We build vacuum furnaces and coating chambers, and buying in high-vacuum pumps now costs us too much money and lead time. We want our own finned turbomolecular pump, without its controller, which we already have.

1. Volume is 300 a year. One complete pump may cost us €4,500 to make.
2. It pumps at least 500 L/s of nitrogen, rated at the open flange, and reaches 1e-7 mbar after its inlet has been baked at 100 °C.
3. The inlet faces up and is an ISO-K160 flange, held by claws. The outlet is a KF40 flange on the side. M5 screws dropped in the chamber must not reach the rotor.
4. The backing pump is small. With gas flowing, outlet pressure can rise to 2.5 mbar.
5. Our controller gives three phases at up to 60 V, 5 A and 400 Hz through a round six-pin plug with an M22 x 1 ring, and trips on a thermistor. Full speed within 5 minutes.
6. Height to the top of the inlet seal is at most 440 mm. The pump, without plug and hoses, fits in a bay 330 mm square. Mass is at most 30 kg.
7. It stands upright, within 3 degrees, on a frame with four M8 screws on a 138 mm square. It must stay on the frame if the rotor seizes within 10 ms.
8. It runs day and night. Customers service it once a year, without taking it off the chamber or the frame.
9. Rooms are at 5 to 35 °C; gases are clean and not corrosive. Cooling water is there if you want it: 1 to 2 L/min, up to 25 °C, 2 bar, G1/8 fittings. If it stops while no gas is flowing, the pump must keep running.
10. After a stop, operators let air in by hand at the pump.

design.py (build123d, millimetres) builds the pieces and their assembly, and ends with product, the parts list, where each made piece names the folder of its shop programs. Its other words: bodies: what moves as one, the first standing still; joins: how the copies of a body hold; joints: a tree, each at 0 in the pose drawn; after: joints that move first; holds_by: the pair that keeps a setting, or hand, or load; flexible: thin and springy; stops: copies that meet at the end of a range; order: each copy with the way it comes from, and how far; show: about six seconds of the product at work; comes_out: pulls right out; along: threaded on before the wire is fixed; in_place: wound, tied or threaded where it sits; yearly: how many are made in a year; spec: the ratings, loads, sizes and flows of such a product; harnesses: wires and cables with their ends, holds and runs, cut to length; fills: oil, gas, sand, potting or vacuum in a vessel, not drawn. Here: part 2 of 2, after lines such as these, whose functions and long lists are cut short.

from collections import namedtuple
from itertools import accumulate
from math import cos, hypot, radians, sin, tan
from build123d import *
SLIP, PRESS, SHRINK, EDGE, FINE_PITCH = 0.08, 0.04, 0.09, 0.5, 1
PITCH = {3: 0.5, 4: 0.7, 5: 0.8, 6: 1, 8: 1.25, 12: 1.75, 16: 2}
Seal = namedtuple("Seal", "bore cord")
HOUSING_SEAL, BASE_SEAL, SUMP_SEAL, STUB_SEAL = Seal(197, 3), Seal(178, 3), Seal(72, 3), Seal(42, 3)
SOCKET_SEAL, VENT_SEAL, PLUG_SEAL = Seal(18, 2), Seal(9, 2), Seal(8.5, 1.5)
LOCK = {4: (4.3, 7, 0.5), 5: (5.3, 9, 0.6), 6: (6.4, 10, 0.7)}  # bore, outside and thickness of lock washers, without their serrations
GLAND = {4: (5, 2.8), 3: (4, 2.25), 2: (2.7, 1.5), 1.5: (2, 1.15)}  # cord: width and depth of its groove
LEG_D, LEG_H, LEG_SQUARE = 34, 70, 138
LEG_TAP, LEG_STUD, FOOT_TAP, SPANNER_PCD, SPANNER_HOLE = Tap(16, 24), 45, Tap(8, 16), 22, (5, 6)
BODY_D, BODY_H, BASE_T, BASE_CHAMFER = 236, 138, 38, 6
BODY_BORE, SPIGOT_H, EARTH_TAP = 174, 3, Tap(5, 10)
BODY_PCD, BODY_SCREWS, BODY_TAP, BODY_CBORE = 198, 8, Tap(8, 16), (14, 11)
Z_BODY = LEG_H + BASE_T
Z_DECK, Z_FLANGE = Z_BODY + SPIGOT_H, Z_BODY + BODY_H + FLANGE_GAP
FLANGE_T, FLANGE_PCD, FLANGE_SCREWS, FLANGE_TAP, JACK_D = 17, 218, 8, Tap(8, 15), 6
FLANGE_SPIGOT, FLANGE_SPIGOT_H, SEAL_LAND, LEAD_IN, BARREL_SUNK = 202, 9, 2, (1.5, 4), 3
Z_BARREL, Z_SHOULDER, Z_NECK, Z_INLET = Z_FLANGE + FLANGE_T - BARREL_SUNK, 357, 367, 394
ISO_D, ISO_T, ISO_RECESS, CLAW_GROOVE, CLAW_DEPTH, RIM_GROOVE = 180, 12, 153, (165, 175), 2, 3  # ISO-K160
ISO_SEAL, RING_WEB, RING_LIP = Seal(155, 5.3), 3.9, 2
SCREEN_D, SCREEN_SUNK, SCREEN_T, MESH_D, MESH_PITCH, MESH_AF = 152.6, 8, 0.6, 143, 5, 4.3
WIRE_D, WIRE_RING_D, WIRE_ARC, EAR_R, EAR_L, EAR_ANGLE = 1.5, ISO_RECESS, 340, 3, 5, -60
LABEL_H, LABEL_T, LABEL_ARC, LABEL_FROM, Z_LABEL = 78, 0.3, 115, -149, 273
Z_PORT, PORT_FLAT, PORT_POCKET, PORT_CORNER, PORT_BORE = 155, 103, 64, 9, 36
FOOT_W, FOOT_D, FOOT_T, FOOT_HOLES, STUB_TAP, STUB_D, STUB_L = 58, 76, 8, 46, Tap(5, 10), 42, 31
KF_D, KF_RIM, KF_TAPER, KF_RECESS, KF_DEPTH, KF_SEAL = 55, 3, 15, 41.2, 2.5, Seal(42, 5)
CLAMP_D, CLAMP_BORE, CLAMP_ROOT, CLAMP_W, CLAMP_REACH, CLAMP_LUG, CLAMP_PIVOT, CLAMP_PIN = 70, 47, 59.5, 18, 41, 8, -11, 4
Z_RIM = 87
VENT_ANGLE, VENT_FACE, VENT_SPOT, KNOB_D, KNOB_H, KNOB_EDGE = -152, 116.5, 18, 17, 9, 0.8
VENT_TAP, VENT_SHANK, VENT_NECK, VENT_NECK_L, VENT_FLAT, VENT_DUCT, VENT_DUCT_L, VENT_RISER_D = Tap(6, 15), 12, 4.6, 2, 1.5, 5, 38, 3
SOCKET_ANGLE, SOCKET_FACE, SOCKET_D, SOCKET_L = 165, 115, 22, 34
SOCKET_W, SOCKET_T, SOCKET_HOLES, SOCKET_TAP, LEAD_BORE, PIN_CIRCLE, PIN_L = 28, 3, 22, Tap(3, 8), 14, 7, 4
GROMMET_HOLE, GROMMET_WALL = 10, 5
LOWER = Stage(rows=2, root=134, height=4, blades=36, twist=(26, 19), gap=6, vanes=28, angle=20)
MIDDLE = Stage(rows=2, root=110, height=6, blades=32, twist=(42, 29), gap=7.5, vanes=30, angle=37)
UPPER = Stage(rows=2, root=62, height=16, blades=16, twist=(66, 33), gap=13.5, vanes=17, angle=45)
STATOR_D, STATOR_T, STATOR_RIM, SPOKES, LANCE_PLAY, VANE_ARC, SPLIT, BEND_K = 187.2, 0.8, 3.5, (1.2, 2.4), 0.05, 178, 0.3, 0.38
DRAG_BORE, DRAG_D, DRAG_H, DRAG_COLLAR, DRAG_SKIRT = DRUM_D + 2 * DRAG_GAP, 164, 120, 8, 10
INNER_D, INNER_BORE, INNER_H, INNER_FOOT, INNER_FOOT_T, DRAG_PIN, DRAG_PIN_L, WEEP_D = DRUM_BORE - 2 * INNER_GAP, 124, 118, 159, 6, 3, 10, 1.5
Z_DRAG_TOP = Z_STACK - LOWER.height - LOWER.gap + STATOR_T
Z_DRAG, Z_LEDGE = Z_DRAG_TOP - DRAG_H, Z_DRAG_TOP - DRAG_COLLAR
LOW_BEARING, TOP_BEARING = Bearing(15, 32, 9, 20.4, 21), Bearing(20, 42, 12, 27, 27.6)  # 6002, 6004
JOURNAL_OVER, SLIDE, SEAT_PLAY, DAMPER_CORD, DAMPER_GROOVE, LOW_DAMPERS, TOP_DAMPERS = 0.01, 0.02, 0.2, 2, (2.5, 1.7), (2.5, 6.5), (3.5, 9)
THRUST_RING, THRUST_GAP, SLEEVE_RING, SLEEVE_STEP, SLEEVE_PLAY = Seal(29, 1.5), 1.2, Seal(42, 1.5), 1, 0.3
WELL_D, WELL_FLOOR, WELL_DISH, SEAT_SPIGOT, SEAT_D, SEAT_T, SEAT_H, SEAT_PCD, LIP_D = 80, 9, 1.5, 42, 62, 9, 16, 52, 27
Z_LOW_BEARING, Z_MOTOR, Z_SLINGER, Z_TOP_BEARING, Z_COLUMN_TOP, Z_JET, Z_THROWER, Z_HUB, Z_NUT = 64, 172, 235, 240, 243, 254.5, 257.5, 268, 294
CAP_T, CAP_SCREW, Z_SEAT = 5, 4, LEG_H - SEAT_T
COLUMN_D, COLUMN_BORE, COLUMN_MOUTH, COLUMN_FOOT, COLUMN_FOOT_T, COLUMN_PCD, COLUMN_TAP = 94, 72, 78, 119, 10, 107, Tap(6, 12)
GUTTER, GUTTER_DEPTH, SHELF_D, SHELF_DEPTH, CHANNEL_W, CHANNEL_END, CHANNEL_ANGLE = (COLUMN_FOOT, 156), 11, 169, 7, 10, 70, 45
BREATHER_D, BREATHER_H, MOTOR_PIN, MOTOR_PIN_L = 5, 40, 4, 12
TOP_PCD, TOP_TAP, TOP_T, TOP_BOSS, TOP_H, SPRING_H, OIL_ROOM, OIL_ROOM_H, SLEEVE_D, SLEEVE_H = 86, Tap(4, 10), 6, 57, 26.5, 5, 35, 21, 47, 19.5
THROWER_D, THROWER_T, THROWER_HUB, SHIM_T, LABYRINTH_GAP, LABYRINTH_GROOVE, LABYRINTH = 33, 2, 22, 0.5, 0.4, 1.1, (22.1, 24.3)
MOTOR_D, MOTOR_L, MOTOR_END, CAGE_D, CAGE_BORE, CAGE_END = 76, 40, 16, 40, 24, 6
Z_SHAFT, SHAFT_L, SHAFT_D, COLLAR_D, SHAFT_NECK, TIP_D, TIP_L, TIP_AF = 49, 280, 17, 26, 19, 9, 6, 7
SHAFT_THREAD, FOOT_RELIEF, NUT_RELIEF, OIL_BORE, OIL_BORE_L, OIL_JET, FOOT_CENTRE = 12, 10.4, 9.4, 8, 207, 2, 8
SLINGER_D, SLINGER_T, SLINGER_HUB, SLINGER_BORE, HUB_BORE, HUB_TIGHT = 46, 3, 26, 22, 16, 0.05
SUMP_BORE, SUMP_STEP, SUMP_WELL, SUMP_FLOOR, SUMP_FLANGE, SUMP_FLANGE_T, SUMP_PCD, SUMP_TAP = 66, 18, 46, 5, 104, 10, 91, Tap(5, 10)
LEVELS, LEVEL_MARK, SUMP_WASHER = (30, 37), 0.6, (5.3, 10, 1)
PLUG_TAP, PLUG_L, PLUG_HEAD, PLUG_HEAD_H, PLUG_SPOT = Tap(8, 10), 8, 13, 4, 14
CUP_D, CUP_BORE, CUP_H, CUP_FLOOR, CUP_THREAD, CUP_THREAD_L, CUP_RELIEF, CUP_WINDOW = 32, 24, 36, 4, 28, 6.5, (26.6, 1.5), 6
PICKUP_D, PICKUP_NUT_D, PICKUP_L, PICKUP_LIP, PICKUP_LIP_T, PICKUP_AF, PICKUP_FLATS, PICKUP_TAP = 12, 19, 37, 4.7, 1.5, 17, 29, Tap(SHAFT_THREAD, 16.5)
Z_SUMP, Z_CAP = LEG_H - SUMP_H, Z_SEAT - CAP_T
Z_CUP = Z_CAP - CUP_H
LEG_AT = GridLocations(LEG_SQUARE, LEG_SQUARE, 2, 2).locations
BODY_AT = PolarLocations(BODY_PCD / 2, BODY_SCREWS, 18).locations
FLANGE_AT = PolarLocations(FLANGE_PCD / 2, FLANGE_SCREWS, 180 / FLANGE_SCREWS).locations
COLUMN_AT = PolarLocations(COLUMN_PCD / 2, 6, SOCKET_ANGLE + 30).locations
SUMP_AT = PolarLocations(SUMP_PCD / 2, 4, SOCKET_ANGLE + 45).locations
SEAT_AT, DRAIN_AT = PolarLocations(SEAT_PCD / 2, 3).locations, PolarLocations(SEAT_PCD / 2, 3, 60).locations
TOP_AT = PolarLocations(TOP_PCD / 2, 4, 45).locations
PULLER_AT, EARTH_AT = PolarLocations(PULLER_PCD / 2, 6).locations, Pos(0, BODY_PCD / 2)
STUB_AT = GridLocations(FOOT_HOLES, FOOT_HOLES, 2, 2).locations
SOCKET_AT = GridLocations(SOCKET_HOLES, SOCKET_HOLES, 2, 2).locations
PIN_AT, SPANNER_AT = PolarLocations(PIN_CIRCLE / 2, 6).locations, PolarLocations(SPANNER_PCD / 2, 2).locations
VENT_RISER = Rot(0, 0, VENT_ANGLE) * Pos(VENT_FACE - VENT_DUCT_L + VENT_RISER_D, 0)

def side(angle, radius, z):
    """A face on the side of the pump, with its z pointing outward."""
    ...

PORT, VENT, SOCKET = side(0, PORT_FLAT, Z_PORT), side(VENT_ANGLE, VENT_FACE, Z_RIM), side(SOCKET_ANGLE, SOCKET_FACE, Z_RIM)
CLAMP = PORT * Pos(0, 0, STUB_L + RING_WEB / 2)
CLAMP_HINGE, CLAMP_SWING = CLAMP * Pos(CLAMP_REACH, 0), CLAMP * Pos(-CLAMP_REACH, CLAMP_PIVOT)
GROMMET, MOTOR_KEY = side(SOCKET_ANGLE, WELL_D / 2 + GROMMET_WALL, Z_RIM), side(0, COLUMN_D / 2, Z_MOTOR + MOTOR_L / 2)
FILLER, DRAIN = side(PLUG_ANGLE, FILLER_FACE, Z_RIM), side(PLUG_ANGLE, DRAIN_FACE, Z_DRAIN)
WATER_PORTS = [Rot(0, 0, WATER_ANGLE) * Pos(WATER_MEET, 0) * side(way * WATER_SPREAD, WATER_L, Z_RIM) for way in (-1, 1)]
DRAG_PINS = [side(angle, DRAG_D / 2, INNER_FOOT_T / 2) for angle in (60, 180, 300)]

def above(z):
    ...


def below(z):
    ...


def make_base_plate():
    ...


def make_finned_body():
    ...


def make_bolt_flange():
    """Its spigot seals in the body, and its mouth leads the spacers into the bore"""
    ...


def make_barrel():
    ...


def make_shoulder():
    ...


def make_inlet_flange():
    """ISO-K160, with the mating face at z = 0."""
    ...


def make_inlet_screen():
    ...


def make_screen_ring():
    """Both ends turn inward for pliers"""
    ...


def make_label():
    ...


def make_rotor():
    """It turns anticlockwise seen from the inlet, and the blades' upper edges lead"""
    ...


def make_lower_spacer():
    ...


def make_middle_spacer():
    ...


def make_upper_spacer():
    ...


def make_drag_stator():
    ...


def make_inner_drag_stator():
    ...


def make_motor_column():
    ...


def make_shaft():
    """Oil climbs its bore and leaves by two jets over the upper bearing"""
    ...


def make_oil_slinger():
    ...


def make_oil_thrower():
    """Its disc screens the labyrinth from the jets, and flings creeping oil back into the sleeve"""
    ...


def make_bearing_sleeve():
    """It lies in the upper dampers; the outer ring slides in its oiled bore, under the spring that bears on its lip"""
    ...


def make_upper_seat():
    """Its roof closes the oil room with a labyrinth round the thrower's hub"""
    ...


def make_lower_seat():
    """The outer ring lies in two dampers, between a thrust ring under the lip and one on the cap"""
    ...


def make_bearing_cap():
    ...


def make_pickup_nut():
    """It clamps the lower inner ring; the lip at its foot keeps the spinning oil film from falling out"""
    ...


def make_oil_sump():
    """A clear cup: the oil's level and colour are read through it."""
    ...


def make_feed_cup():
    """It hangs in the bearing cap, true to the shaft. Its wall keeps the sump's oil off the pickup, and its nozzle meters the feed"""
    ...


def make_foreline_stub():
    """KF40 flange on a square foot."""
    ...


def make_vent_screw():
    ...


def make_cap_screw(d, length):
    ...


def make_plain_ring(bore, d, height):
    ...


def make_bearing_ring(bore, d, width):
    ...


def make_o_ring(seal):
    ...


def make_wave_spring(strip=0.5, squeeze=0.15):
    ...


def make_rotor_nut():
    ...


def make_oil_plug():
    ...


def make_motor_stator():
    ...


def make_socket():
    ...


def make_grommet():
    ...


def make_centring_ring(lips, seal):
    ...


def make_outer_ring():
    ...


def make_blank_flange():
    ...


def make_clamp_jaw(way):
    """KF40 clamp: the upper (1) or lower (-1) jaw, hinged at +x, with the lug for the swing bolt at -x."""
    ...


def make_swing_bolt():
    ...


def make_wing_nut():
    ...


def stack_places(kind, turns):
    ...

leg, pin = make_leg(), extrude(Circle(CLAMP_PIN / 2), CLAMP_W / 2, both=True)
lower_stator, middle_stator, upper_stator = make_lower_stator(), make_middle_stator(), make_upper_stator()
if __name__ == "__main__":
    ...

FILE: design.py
    lower_spacer, middle_spacer, upper_spacer = make_lower_spacer(), make_middle_spacer(), make_upper_spacer()
    m3x10, m4x14, m4x25, m5x16, m5x20, m6x20, m8x30, m8x40 = (
        make_cap_screw(*size) for size in ((3, 10), (4, 14), (4, 25), (5, 16), (5, 20), (6, 20), (8, 30), (8, 40)))
    lock4, lock5, lock6 = (make_plain_ring(*size) for size in LOCK.values())
    low_damper, top_damper = make_o_ring(Seal(LOW_BEARING.d, DAMPER_CORD)), make_o_ring(Seal(SLEEVE_D, DAMPER_CORD))
    stud, sump_washer, drag_pin = make_plain_ring(0, LEG_TAP.d, -LEG_STUD), make_plain_ring(*SUMP_WASHER), make_plain_ring(0, DRAG_PIN + PRESS, -DRAG_PIN_L)
    thrust_ring, plug, plug_ring = make_o_ring(THRUST_RING), make_oil_plug(), make_o_ring(PLUG_SEAL)
    swing = Pos(CLAMP.position) * Pos(0, -CLAMP_REACH, 0)
    assembly = Compound(children=[
        above(LEG_H) * make_base_plate(),  # Base plate-1
        *[place * leg for place in LEG_AT],  # Leg
        *[place * above(LEG_H + LEG_STUD / 2) * stud for place in LEG_AT],  # Leg stud
        above(Z_BODY) * make_finned_body(),  # Finned body-1
        above(Z_BODY - BASE_SEAL.cord / 4) * make_o_ring(BASE_SEAL),  # Base O-ring-1
        *[place * below(LEG_H + BODY_CBORE[1]) * m8x40 for place in BODY_AT],  # Body screw
        above(Z_DECK) * make_motor_column(),  # Motor column-1
        *[place * above(Z_DECK + COLUMN_FOOT_T) * lock6 for place in COLUMN_AT],  # Column washer
        *[place * above(Z_DECK + COLUMN_FOOT_T + LOCK[6][2]) * m6x20 for place in COLUMN_AT],  # Column screw
        above(Z_MOTOR) * make_motor_stator(),  # Motor stator-1
        MOTOR_KEY * make_plain_ring(0, MOTOR_PIN + PRESS, -MOTOR_PIN_L),  # Motor pin-1
        above(Z_MOTOR - CAGE_END) * make_bearing_ring(CAGE_BORE, CAGE_D, MOTOR_L + 2 * CAGE_END),  # Motor cage-1
        above(Z_SHAFT) * make_shaft(),  # Shaft-1
        above(Z_SLINGER) * make_oil_slinger(),  # Oil slinger-1
        above(Z_TOP_BEARING) * make_bearing_ring(TOP_BEARING.bore, TOP_BEARING.inner, TOP_BEARING.width),  # Upper inner ring-1
        above(Z_TOP_BEARING) * make_bearing_ring(TOP_BEARING.outer, TOP_BEARING.d, TOP_BEARING.width),  # Upper outer ring-1
        above(Z_TOP_BEARING + TOP_BEARING.width) * make_wave_spring(),  # Wave spring-1
        above(Z_TOP_BEARING) * make_bearing_sleeve(),  # Bearing sleeve-1
        above(Z_TOP_BEARING + SLEEVE_H + (SLEEVE_PLAY - SLEEVE_STEP) / 2) * make_o_ring(SLEEVE_RING),  # Upper thrust ring-1
        above(Z_THROWER) * make_oil_thrower(),  # Oil thrower-1
        above(Z_TOP_BEARING) * make_upper_seat(),  # Upper seat-1
        *[above(Z_TOP_BEARING + z) * top_damper for z in TOP_DAMPERS],  # Upper damper
        *[place * above(Z_COLUMN_TOP + TOP_T) * lock4 for place in TOP_AT],  # Seat washer
        *[place * above(Z_COLUMN_TOP + TOP_T + LOCK[4][2]) * m4x14 for place in TOP_AT],  # Seat screw
        above(Z_LOW_BEARING) * make_bearing_ring(LOW_BEARING.bore, LOW_BEARING.inner, LOW_BEARING.width),  # Lower inner ring-1
        above(Z_LOW_BEARING) * make_bearing_ring(LOW_BEARING.outer, LOW_BEARING.d, LOW_BEARING.width),  # Lower outer ring-1
        above(Z_SEAT) * make_lower_seat(),  # Lower seat-1
        *[above(Z_LOW_BEARING + z) * low_damper for z in LOW_DAMPERS],  # Lower damper
        *[above(Z_LOW_BEARING + z) * thrust_ring for z in (-THRUST_GAP / 2, LOW_BEARING.width + THRUST_GAP / 2)],  # Lower thrust ring
        above(Z_CAP) * make_bearing_cap(),  # Bearing cap-1
        *[place * below(Z_CAP) * lock4 for place in SEAT_AT],  # Cap washer
        *[place * below(Z_CAP - LOCK[4][2]) * m4x25 for place in SEAT_AT],  # Cap screw
        above(Z_LOW_BEARING - PICKUP_L) * make_pickup_nut(),  # Pickup nut-1
        above(Z_SUMP) * make_oil_sump(),  # Oil sump-1
        above(Z_CUP) * make_feed_cup(),  # Feed cup-1
        above(LEG_H - SUMP_SEAL.cord / 4) * make_o_ring(SUMP_SEAL),  # Sump O-ring-1
        *[place * below(LEG_H - SUMP_FLANGE_T) * sump_washer for place in SUMP_AT],  # Sump washer
        *[place * below(LEG_H - SUMP_FLANGE_T - SUMP_WASHER[2]) * m5x20 for place in SUMP_AT],  # Sump screw
        *[face * plug for face in (FILLER, DRAIN)],  # Oil plug
        *[face * above(GLAND[PLUG_SEAL.cord][1] / 2) * plug_ring for face in (FILLER, DRAIN)],  # Plug O-ring
        above(Z_DRAG) * make_drag_stator(),  # Drag stator-1
        above(Z_DRAG - DRAG_SKIRT) * make_inner_drag_stator(),  # Inner drag stator-1
        *[above(Z_DRAG - DRAG_SKIRT) * place * drag_pin for place in DRAG_PINS],  # Drag pin
        above(Z_HUB - SHIM_T) * make_plain_ring(HUB_BORE + 0.1, THROWER_HUB, SHIM_T),  # Rotor shim-1
        above(Z_DRAG) * make_rotor(),  # Rotor-1
        above(Z_NUT) * make_rotor_nut(),  # Rotor nut-1
        *[place * lower_stator for place in stack_places(LOWER, (0, 180))],  # Lower stator
        *[place * middle_stator for place in stack_places(MIDDLE, (0, 180))],  # Middle stator
        *[place * upper_stator for place in stack_places(UPPER, (0, 180))],  # Upper stator
        *[place * above(STATOR_T) * lower_spacer for place in stack_places(LOWER, (0,))],  # Lower spacer
        above(Z_DRAG_TOP) * lower_spacer,  # Lower spacer-3
        *[place * above(STATOR_T) * middle_spacer for place in stack_places(MIDDLE, (0,))],  # Middle spacer
        *[place * above(STATOR_T) * upper_spacer for place in stack_places(UPPER, (0,))],  # Upper spacer
        above(Z_FLANGE - FLANGE_SPIGOT_H + SEAL_LAND + GLAND[HOUSING_SEAL.cord][0] / 2) * make_o_ring(HOUSING_SEAL),  # Housing O-ring-1
        above(Z_FLANGE) * make_bolt_flange(),  # Bolt flange-1
        above(Z_BARREL) * make_barrel(),  # Barrel-1
        above(Z_SHOULDER) * make_shoulder(),  # Shoulder-1
        above(Z_INLET) * make_inlet_flange(),  # Inlet flange-1
        *[place * above(Z_FLANGE + FLANGE_T) * m8x30 for place in FLANGE_AT],  # Housing screw
        above(Z_LABEL) * Rot(0, 0, LABEL_FROM) * make_label(),  # Label-1
        above(Z_INLET - SCREEN_SUNK) * make_inlet_screen(),  # Inlet screen-1
        above(Z_INLET - SCREEN_SUNK + SCREEN_T + WIRE_D / 2) * Rot(0, 0, EAR_ANGLE) * make_screen_ring(),  # Screen ring-1
        above(Z_INLET + ISO_SEAL.cord / 2) * make_centring_ring(ISO_RECESS - 0.3, ISO_SEAL),  # Inlet centring ring-1
        above(Z_INLET + ISO_SEAL.cord / 2) * make_o_ring(ISO_SEAL),  # Inlet O-ring-1
        above(Z_INLET + ISO_SEAL.cord / 2) * make_outer_ring(),  # Inlet outer ring-1
        PORT * above(-STUB_SEAL.cord / 4) * make_o_ring(STUB_SEAL),  # Stub O-ring-1
        PORT * make_foreline_stub(),  # Foreline stub-1
        *[PORT * place * above(FOOT_T) * m5x16 for place in STUB_AT],  # Stub screw
        CLAMP * make_centring_ring(KF_RECESS - 0.2, KF_SEAL),  # Outlet centring ring-1
        CLAMP * make_o_ring(KF_SEAL),  # Outlet O-ring-1
        CLAMP * above(RING_WEB / 2) * make_blank_flange(),  # Blank flange-1
        CLAMP * make_clamp_jaw(1),  # Upper clamp jaw-1
        CLAMP * make_clamp_jaw(-1),  # Lower clamp jaw-1
        *[place * pin for place in (CLAMP_HINGE, CLAMP_SWING)],  # Clamp pin
        swing * above(CLAMP_PIVOT) * make_swing_bolt(),  # Swing bolt-1
        swing * above(CLAMP_LUG) * make_wing_nut(),  # Wing nut-1
        VENT * above(-VENT_SEAL.cord / 4) * make_o_ring(VENT_SEAL),  # Vent O-ring-1
        VENT * make_vent_screw(),  # Vent screw-1
        SOCKET * above(-SOCKET_SEAL.cord / 4) * make_o_ring(SOCKET_SEAL),  # Socket O-ring-1
        SOCKET * make_socket(),  # Socket-1
        *[SOCKET * place * above(SOCKET_T) * m3x10 for place in SOCKET_AT],  # Socket screw
        GROMMET * make_grommet(),  # Grommet-1
        EARTH_AT * below(LEG_H) * lock5,  # Earth washer-1
        EARTH_AT * below(LEG_H - LOCK[5][2]) * make_cap_screw(EARTH_TAP.d, 8),  # Earth screw-1
    ])


def made(name, material, finish, **more):
    return {name: {"folder": name.lower().replace(" ", "_"), "material": material, "finish": finish, **more}}


def o_ring(seal):
    return {"bought": f"ORING {seal.bore}x{seal.cord}", "material": "rubber FKM", "finish": "black rubber"}


def stainless(name):
    return {"bought": name, "material": "stainless steel 304", "finish": "stainless steel"}


def thread(male, d, pitch, start, end):
    return {"male": male, "d": d, "pitch": pitch, "from": list(start.position), "to": list(end.position)}


def copies(name, count):
    return [f"{name}-{k + 1}" for k in range(count)]


def put(names, way, travel):
    return {"put": [names] if isinstance(names, str) else names, "from": list(way), "travel": travel}


def stack_steps(kind, rows):
    return [step for k in range(rows) for step in (
        put(f"{kind} stator-{2 * k + 1}", (0, 1, 0), 130), put(f"{kind} stator-{2 * k + 2}", (0, -1, 0), 130), put(f"{kind} spacer-{k + 1}", TOP, 130))]


def on_leads(radius, z):
    return list(side(SOCKET_ANGLE, radius, z).position)


ALU, STEEL, BLASTED = "aluminium 6061-T6", "stainless steel 304L", "#77756f stainless steel"
MOTOR = "frameless vacuum induction motor 76 x 40, 3-phase 60 V 400 Hz 400 W with thermistor"
KF_CLAMP, ISO_RING, KF_RING = "KF40 swing clamp", "ISO160 centring ring with FKM O-ring and outer ring", "KF40 centring ring with FKM O-ring"
HYBRID = "hybrid spindle ball bearing {}, open, P4, Si3N4 balls, phenolic cage, 45,000 rpm in oil"
TOP, BOTTOM, RIGHT = (0, 0, 1), (0, 0, -1), (1, 0, 0)
SWING_OPEN, JAW_OPEN = 204, 243
CRASH_ON_FOOT = 6400  # newtons, from the 2.5 kN m of a rotor that seizes in 10 ms
VENT_WAY, SOCKET_WAY, PLUG_WAY = Plane(VENT).z_dir, Plane(SOCKET).z_dir, Plane(FILLER).z_dir

product = {
    "name": "Finned compound turbomolecular pump, DN160, 600 L/s",
    "yearly": 300,
    "pieces": {
        **made("Base plate", ALU, "aluminium",
               threads=[thread(False, VENT_TAP.d, PITCH[VENT_TAP.d], above(-LEG_H) * VENT, above(-LEG_H) * VENT * above(-VENT_TAP.depth))]),
        **made("Leg", ALU, "aluminium"),
        **made("Finned body", ALU, "aluminium"),
        **made("Motor column", ALU, "aluminium"),
        **made("Shaft", "alloy steel 42CrMo4", "steel", threads=[thread(True, SHAFT_THREAD, FINE_PITCH, above(0), above(13.5)),  # left-hand, so oil drag tightens the pickup
               thread(True, SHAFT_THREAD, PITCH[SHAFT_THREAD], above(Z_NUT + 1 - Z_SHAFT), above(SHAFT_L - TIP_L))]),
        **made("Oil slinger", "stainless steel 17-4PH", "stainless steel"),
        **made("Oil thrower", "stainless steel 17-4PH", "stainless steel"),
        **made("Bearing sleeve", "stainless steel 17-4PH", "stainless steel"),
        **made("Upper seat", ALU, "aluminium"),
        **made("Lower seat", ALU, "aluminium"),
        **made("Bearing cap", "stainless steel 303", "stainless steel",
               threads=[thread(False, CUP_THREAD, FINE_PITCH, above(0), above(Z_LOW_BEARING - THRUST_GAP - Z_CAP))]),
        **made("Pickup nut", "stainless steel 303", "stainless steel",
               threads=[thread(False, SHAFT_THREAD, FINE_PITCH, above(PICKUP_L), above(PICKUP_L - PICKUP_TAP.depth))]),  # left-hand
        **made("Oil sump", "PSU", "clear"),
        **made("Feed cup", ALU, "aluminium", threads=[thread(True, CUP_THREAD, FINE_PITCH, above(CUP_H + CUP_RELIEF[1]), above(CUP_H + CUP_THREAD_L))]),
        **made("Drag stator", ALU, "aluminium"),
        **made("Inner drag stator", ALU, "aluminium"),
        **made("Rotor", "aluminium 7075-T6", "aluminium"),
        **made("Lower stator", "aluminium 5052-H32", "aluminium"),
        **made("Middle stator", "aluminium 5052-H32", "aluminium"),
        **made("Upper stator", "aluminium 5052-H32", "aluminium"),
        **made("Lower spacer", ALU, "aluminium"),
        **made("Middle spacer", ALU, "aluminium"),
        **made("Upper spacer", ALU, "aluminium"),
        **made("Bolt flange", STEEL, BLASTED),
        **made("Barrel", STEEL, BLASTED),
        **made("Shoulder", STEEL, BLASTED),
        **made("Inlet flange", STEEL, BLASTED),
        **made("Label", "polyester film", "white plastic"),
        **made("Inlet screen", "stainless steel 304", BLASTED),
        **made("Screen ring", "stainless spring steel 301", BLASTED, flexible=True),
        **made("Foreline stub", STEEL, "stainless steel"),
        **made("Vent screw", "stainless steel 303", "blackened steel", threads=[thread(True, VENT_TAP.d, PITCH[VENT_TAP.d], above(-VENT_NECK_L), above(-VENT_SHANK))]),
        "Motor stator": {"bought": MOTOR, "finish": "steel", "grams": 1200},
        "Motor cage": {"bought": MOTOR, "finish": "steel", "grams": 280},
        **{f"{end} {part} ring": {"bought": HYBRID.format(size), "material": "bearing steel 100Cr6", "finish": "steel"}
           for end, size in (("Upper", 6004), ("Lower", 6002)) for part in ("inner", "outer")},
        "Wave spring": {**stainless("crest-to-crest wave spring 35 x 41.6, 3 turns of 0.5, free height 9, 70 N at 5"),
                        "material": "stainless spring steel 301", "flexible": True},
        "Socket": {**stainless("hermetic 6-pin socket M22 x 1, glass-sealed, 250 V 10 A"), "grams": 60},
        "Grommet": {"bought": "FKM grommet, bore 4, for a hole of 10", "material": "rubber FKM", "finish": "black rubber"},
        "Motor pin": stainless("ISO8740 grooved pin 4 x 12"),
        "Drag pin": stainless("ISO8740 grooved pin 3 x 10"),
        "Leg stud": {**stainless("ROD M16x45"), "material": "stainless steel 304 A2-70"},  # soft 304 would have little in hand in a rotor crash
        "Oil plug": {**stainless("hexagon socket screw plug M8 x 1, grooved for an O-ring"), "threads": [thread(True, PLUG_TAP.d, FINE_PITCH, above(0), above(-PLUG_L))]},
        "Upper thrust ring": o_ring(SLEEVE_RING),
        "Lower thrust ring": o_ring(THRUST_RING),
        "Upper damper": o_ring(Seal(SLEEVE_D, DAMPER_CORD)),
        "Lower damper": o_ring(Seal(LOW_BEARING.d, DAMPER_CORD)),
        "Base O-ring": o_ring(BASE_SEAL),
        "Housing O-ring": o_ring(HOUSING_SEAL),
        "Plug O-ring": o_ring(PLUG_SEAL),
        "Sump O-ring": o_ring(SUMP_SEAL),
        "Stub O-ring": o_ring(STUB_SEAL),
        "Socket O-ring": o_ring(SOCKET_SEAL),
        "Vent O-ring": o_ring(VENT_SEAL),
        "Housing screw": stainless("ISO4762 M8x30"),
        "Body screw": stainless("ISO4762 M8x40"),
        "Column screw": stainless("ISO4762 M6x20"),  # the screws in the vacuum have a vent bore
        "Seat screw": stainless("ISO4762 M4x14"),
        "Cap screw": stainless("ISO4762 M4x25"),
        "Sump screw": stainless("ISO4762 M5x20"),
        "Sump washer": stainless("ISO7089 M5"),
        "Stub screw": stainless("ISO4762 M5x16"),
        "Socket screw": stainless("ISO4762 M3x10"),
        "Earth screw": stainless("ISO4762 M5x8"),
        "Earth washer": stainless("serrated lock washer M5"),
        "Column washer": stainless("serrated lock washer M6"),
        "Seat washer": stainless("serrated lock washer M4"),
        "Cap washer": stainless("serrated lock washer M4"),
        "Rotor shim": stainless("DIN988 shim ring 16 x 22 x 0.5"),  # picked from 0.1 to 1 to centre the blades between the stators
        "Rotor nut": {**stainless("ISO7044 all-metal flange lock nut M12"), "threads": [thread(False, SHAFT_THREAD, PITCH[SHAFT_THREAD], above(0), above(13.8))]},
        "Inlet centring ring": {**stainless(ISO_RING), "finish": BLASTED},
        "Inlet O-ring": {"bought": ISO_RING, "material": "rubber FKM", "finish": "black rubber"},
        "Inlet outer ring": {**stainless(ISO_RING), "finish": BLASTED},
        "Outlet centring ring": stainless(KF_RING),
        "Outlet O-ring": {"bought": KF_RING, "material": "rubber FKM", "finish": "black rubber"},
        "Blank flange": stainless("KF40 blank flange"),
        "Upper clamp jaw": stainless(KF_CLAMP),
        "Lower clamp jaw": stainless(KF_CLAMP),
        "Clamp pin": stainless(KF_CLAMP),
        "Swing bolt": {**stainless(KF_CLAMP), "threads": [thread(True, 6, PITCH[6], above(12), above(36))]},
        "Wing nut": {**stainless(KF_CLAMP), "threads": [thread(False, 6, PITCH[6], above(0), above(7.8))]},
    },
    "bodies": {
        "frame": ["Base plate-1"],
        "rotor": ["Shaft-1", "Motor cage-1", "Oil slinger-1", "Upper inner ring-1", "Lower inner ring-1", "Pickup nut-1",
                  "Oil thrower-1", "Rotor shim-1", "Rotor-1", "Rotor nut-1"],
        "vent screw": ["Vent screw-1"],
        "jaw": ["Upper clamp jaw-1"],
        "swing bolt": ["Swing bolt-1"],
        "wing nut": ["Wing nut-1"],
    },
    "joins": [
        ["Barrel-1", "Bolt flange-1", "weld"],  # TIG: all three seams from inside; this one is then bored flush
        ["Shoulder-1", "Barrel-1", "weld"],
        ["Inlet flange-1", "Shoulder-1", "weld"],
        ["Motor stator-1", "Motor column-1", "press"],  # shrunk into the warmed column
        *[[name, "Shaft-1", "press"] for name in ("Motor cage-1", "Oil slinger-1", "Upper inner ring-1", "Lower inner ring-1")],
        ["Rotor-1", "Shaft-1", "press"],  # warmed, and drawn down to the shim by the nut
        ["Inner drag stator-1", "Drag stator-1", "press"],
        *[[name, stator, "press"] for name in copies("Drag pin", 3) for stator in ("Drag stator-1", "Inner drag stator-1")],
        ["Motor pin-1", "Motor column-1", "press"],
        ["Grommet-1", "Base plate-1", "snap"],
        ["Label-1", "Barrel-1", "glue"],
        ["Screen ring-1", "Inlet flange-1", "snap"],
        ["Inlet O-ring-1", "Inlet flange-1", "rests"],
        ["Lower clamp jaw-1", "Foreline stub-1", "clamp"],  # once open, clamp and blank come off for the foreline
        ["Lower clamp jaw-1", "Blank flange-1", "clamp"],
    ],
    "joints": [
        {"name": "rotor", "type": "hinge", "on": "frame", "moves": "rotor", "at": [0, 0, Z_TOP_BEARING], "axis": TOP},
        {"name": "vent", "type": "screw", "on": "frame", "moves": "vent screw", "at": VENT.position, "axis": VENT_WAY,
         "pitch": PITCH[VENT_TAP.d], "range": [0, 360 * (VENT_SHANK + 1)], "comes_out": True, "holds_by": ["Vent O-ring-1", "Vent screw-1"]},
        {"name": "swing", "type": "hinge", "on": "frame", "moves": "swing bolt", "at": CLAMP_SWING.position, "axis": RIGHT,
         "range": [0, SWING_OPEN], "after": {"wing nut": 1440}, "holds_by": ["Wing nut-1", "Upper clamp jaw-1"]},
        {"name": "wing nut", "type": "screw", "on": "swing bolt", "moves": "wing nut", "at": CLAMP_SWING.position, "axis": TOP,
         "pitch": PITCH[6], "range": [0, 360 * 18], "comes_out": True, "holds_by": ["Wing nut-1", "Upper clamp jaw-1"]},
        {"name": "jaw", "type": "hinge", "on": "frame", "moves": "jaw", "at": CLAMP_HINGE.position, "axis": (-1, 0, 0),
         "range": [0, JAW_OPEN], "after": {"wing nut": 1440, "swing": 90}, "holds_by": ["Wing nut-1", "Upper clamp jaw-1"]},
    ],
    "stops": [{"joint": "vent", "at": 0, "between": ["Vent screw-1", "Base plate-1"]},
              {"joint": "wing nut", "at": 0, "between": ["Wing nut-1", "Upper clamp jaw-1"]},
              {"joint": "swing", "at": SWING_OPEN, "between": ["Swing bolt-1", "Lower clamp jaw-1"]},
              {"joint": "jaw", "at": 0, "between": ["Upper clamp jaw-1", "Foreline stub-1"]},
              {"joint": "jaw", "at": JAW_OPEN, "between": ["Upper clamp jaw-1", "Lower clamp jaw-1"]}],
    "order": [
        {"put": ["Base plate-1"]},
        put(copies("Leg stud", 4), BOTTOM, 30),
        put(copies("Leg", 4), BOTTOM, 30),
        put("Earth washer-1", BOTTOM, 20),
        put("Earth screw-1", BOTTOM, 20),
        put("Grommet-1", SOCKET_WAY, 90),
        {"group": "column", "steps": [{"put": ["Motor column-1"]}, put("Motor stator-1", TOP, 120), put("Motor pin-1", RIGHT, 20)]},
        put("@column", TOP, 30),
        put(copies("Column washer", 6), TOP, 200),
        put(copies("Column screw", 6), TOP, 200),
        put("Socket O-ring-1", SOCKET_WAY, 20),
        put("Socket-1", SOCKET_WAY, 20),
        put(copies("Socket screw", 4), SOCKET_WAY, 50),
        {"group": "lower seat", "steps": [{"put": ["Lower seat-1"]}, put("Lower thrust ring-2", BOTTOM, 20), put(copies("Lower damper", 2), BOTTOM, 20)]},
        put("@lower seat", BOTTOM, 80),
        {"group": "shaft", "steps": [{"put": ["Shaft-1"]}, put("Motor cage-1", BOTTOM, 190), put("Oil slinger-1", TOP, 100),
                                     put(["Upper inner ring-1", "Upper outer ring-1"], TOP, 100)]},
        put("@shaft", TOP, 240),
        {"group": "sleeve", "steps": [{"put": ["Bearing sleeve-1"]}, put("Wave spring-1", BOTTOM, 30), put("Upper thrust ring-1", TOP, 20)]},
        put("@sleeve", TOP, 100),
        put("Oil thrower-1", TOP, 80),
        {"group": "upper seat", "steps": [{"put": ["Upper seat-1"]}, put(copies("Upper damper", 2), BOTTOM, 20)]},
        put("@upper seat", TOP, 100),
        put(copies("Seat washer", 4), TOP, 100),
        put(copies("Seat screw", 4), TOP, 100),
        put(["Lower inner ring-1", "Lower outer ring-1"], BOTTOM, 80),
        put("Pickup nut-1", BOTTOM, 70),  # it draws the bearing onto its journal
        put("Lower thrust ring-1", BOTTOM, 70),
        put("Bearing cap-1", BOTTOM, 70),
        put(copies("Cap washer", 3), BOTTOM, 80),
        put(copies("Cap screw", 3), BOTTOM, 90),
        put("Feed cup-1", BOTTOM, 70),
        put("Base O-ring-1", TOP, 250),
        put("Finned body-1", TOP, 250),
        put(copies("Body screw", BODY_SCREWS), BOTTOM, 130),
        {"group": "drag stators", "steps": [{"put": ["Drag stator-1"]}, put("Inner drag stator-1", BOTTOM, 130),
                                            *[put(name, Plane(place).z_dir, 20) for name, place in zip(copies("Drag pin", 3), DRAG_PINS)]]},
        put("@drag stators", TOP, 230),
        put("Lower spacer-3", TOP, 120),
        put("Rotor shim-1", TOP, 70),
        put("Rotor-1", TOP, 220),
        put("Rotor nut-1", TOP, 70),  # the whole rotor is now trimmed in two planes in its own bearings, and stays on; the weights are left out
        *stack_steps("Lower", LOWER.rows), *stack_steps("Middle", MIDDLE.rows), *stack_steps("Upper", UPPER.rows),
        {"group": "housing", "steps": [{"put": ["Bolt flange-1"]}, put("Barrel-1", TOP, 20), put("Shoulder-1", TOP, 20), put("Inlet flange-1", TOP, 20),
                                       {"put": ["Housing O-ring-1"], "in_place": "opened"}]},
        put("@housing", TOP, 130),
        put(copies("Housing screw", FLANGE_SCREWS), TOP, 170),
        {"group": "sump", "steps": [{"put": ["Oil sump-1"]}, put("Sump O-ring-1", TOP, 20)]},
        put("@sump", BOTTOM, 80),
        put(copies("Sump washer", 4), BOTTOM, 80),
        put(copies("Sump screw", 4), BOTTOM, 80),
        put(copies("Plug O-ring", 2), PLUG_WAY, 100),
        put(copies("Oil plug", 2), PLUG_WAY, 100),
        put("Vent O-ring-1", VENT_WAY, 20),
        put("Vent screw-1", VENT_WAY, 20),
        put("Stub O-ring-1", RIGHT, 30),
        put("Foreline stub-1", RIGHT, 30),
        put(copies("Stub screw", 4), RIGHT, 50),
        put(["Outlet centring ring-1", "Outlet O-ring-1"], RIGHT, 20),
        put("Blank flange-1", RIGHT, 20),
        put("Lower clamp jaw-1", BOTTOM, 50),  # the clamp comes assembled and is swung shut round the flanges
        put("Upper clamp jaw-1", TOP, 50),
        put("Swing bolt-1", (0, -1, 0), 30),
        put(copies("Clamp pin", 2), RIGHT, 30),
        put("Wing nut-1", TOP, 30),
        put("Inlet screen-1", TOP, 20),
        {"put": ["Screen ring-1"], "in_place": "opened"},  # it is squeezed shut, and springs open in its groove
        put(["Inlet centring ring-1", "Inlet O-ring-1", "Inlet outer ring-1"], TOP, 20),
        put("Label-1", (0, -1, 0), 80),
    ],
    "harnesses": [{
        "name": "Motor leads", "after": "Socket O-ring-1",
        "ends": {"motor": {"on": "Motor stator-1", "by": "lead", "at": on_leads(28, Z_MOTOR - MOTOR_END), "out": BOTTOM, "row": Plane(SOCKET).x_dir, "pitch": 1.6},
                 "socket": {"on": "Socket-1", "by": "solder", "at": on_leads(SOCKET_FACE - PIN_L, Z_RIM), "out": -SOCKET_WAY,
                            "pins": {k + 1: (SOCKET * above(-PIN_L) * place).position for k, place in enumerate(PIN_AT)}}},
        "holds": {"grommet": {"by": "Grommet-1", "at": on_leads((WELL_D + GROMMET_WALL) / 2, Z_RIM), "along": SOCKET_WAY}},
        "runs": [["motor", 77, "grommet", 88, "socket"]],  # the slack behind the socket lets it stand off for soldering
        "wires": [[net, f"motor.{k + 1}", f"socket.{k + 1}", wire, amps] for k, (net, wire, amps) in enumerate([
            ("U", "AWG20 red PTFE", 5), ("V", "AWG20 black PTFE", 5), ("W", "AWG20 blue PTFE", 5), ("PE", "AWG20 green-yellow PTFE", 0),
            ("T1", "AWG24 white PTFE", 0.01), ("T2", "AWG24 grey PTFE", 0.01)])],
    }],
    "show": [{"move": {"rotor": 1440}, "seconds": 4, "steady": True}, {"move": {"vent": 720}, "seconds": 1}, {"move": {"vent": 0}, "seconds": 1}],
    "fills": [{"in": "Oil sump-1", "of": "mineral oil", "litres": 0.08}],
    "spec": {
        "mates": [["Inlet flange-1", "ISO-K160 flange", [0, 0, Z_INLET], TOP],
                  ["Foreline stub-1", "KF40 flange", [PORT_FLAT + STUB_L, 0, Z_PORT], RIGHT],
                  ["Inlet centring ring-1", "ISO160 ring"], ["Outlet centring ring-1", "KF40 ring"], *[[name, "M8"] for name in copies("Leg", 4)],
                  *[["Base plate-1", "G1/8", port.position, Plane(port).z_dir] for port in WATER_PORTS]],
        "vacuum": ["Inlet flange-1", "Shoulder-1", "Barrel-1", "Bolt flange-1", "Finned body-1", "Base plate-1", "Oil sump-1", "Foreline stub-1"],
        "mbar": 5e-8, "bake_c": 100, "range_c": [5, 35], "rpm": 24000, "volts": 60, "watts": 400, "grams": 25000,  # 400 W for the run-up, then about 70 W
        "size": [None, BODY_D, 400],
        "loads": [{"in": "Barrel-1", "bar": 1}, {"joint": "rotor", "newton_metres": 0.5},  # the bar presses from outside, here and in the gas path
                  *[{"on": name, "newtons": CRASH_ON_FOOT, "at": place.position, "way": Vector(TOP).cross(place.position).normalized()}
                    for name, place in zip(copies("Leg", 4), LEG_AT)]],
        "flows": [{"of": "vacuum", "bar": 1, "in": [0, 0, Z_INLET - 2], "out": [PORT_FLAT + STUB_L - 5, 0, Z_PORT]},
                  {"of": "oil", "bar": 0.1, "in": [0, 0, Z_CUP - 2], "out": [0, 0, Z_JET]},
                  {"of": "water", "bar": 2, "in": (WATER_PORTS[0] * above(-2)).position, "out": (WATER_PORTS[1] * above(-2)).position, "bore": 6},
                  {"of": "air", "bar": 1, "in": (VENT * Pos(0, KNOB_D / 2 + 2, 3)).position, "out": (above(Z_DECK - SHELF_DEPTH - 1) * VENT_RISER).position,
                   "open": {"vent": 720}, "shut": {"vent": 0}}],
    },
}
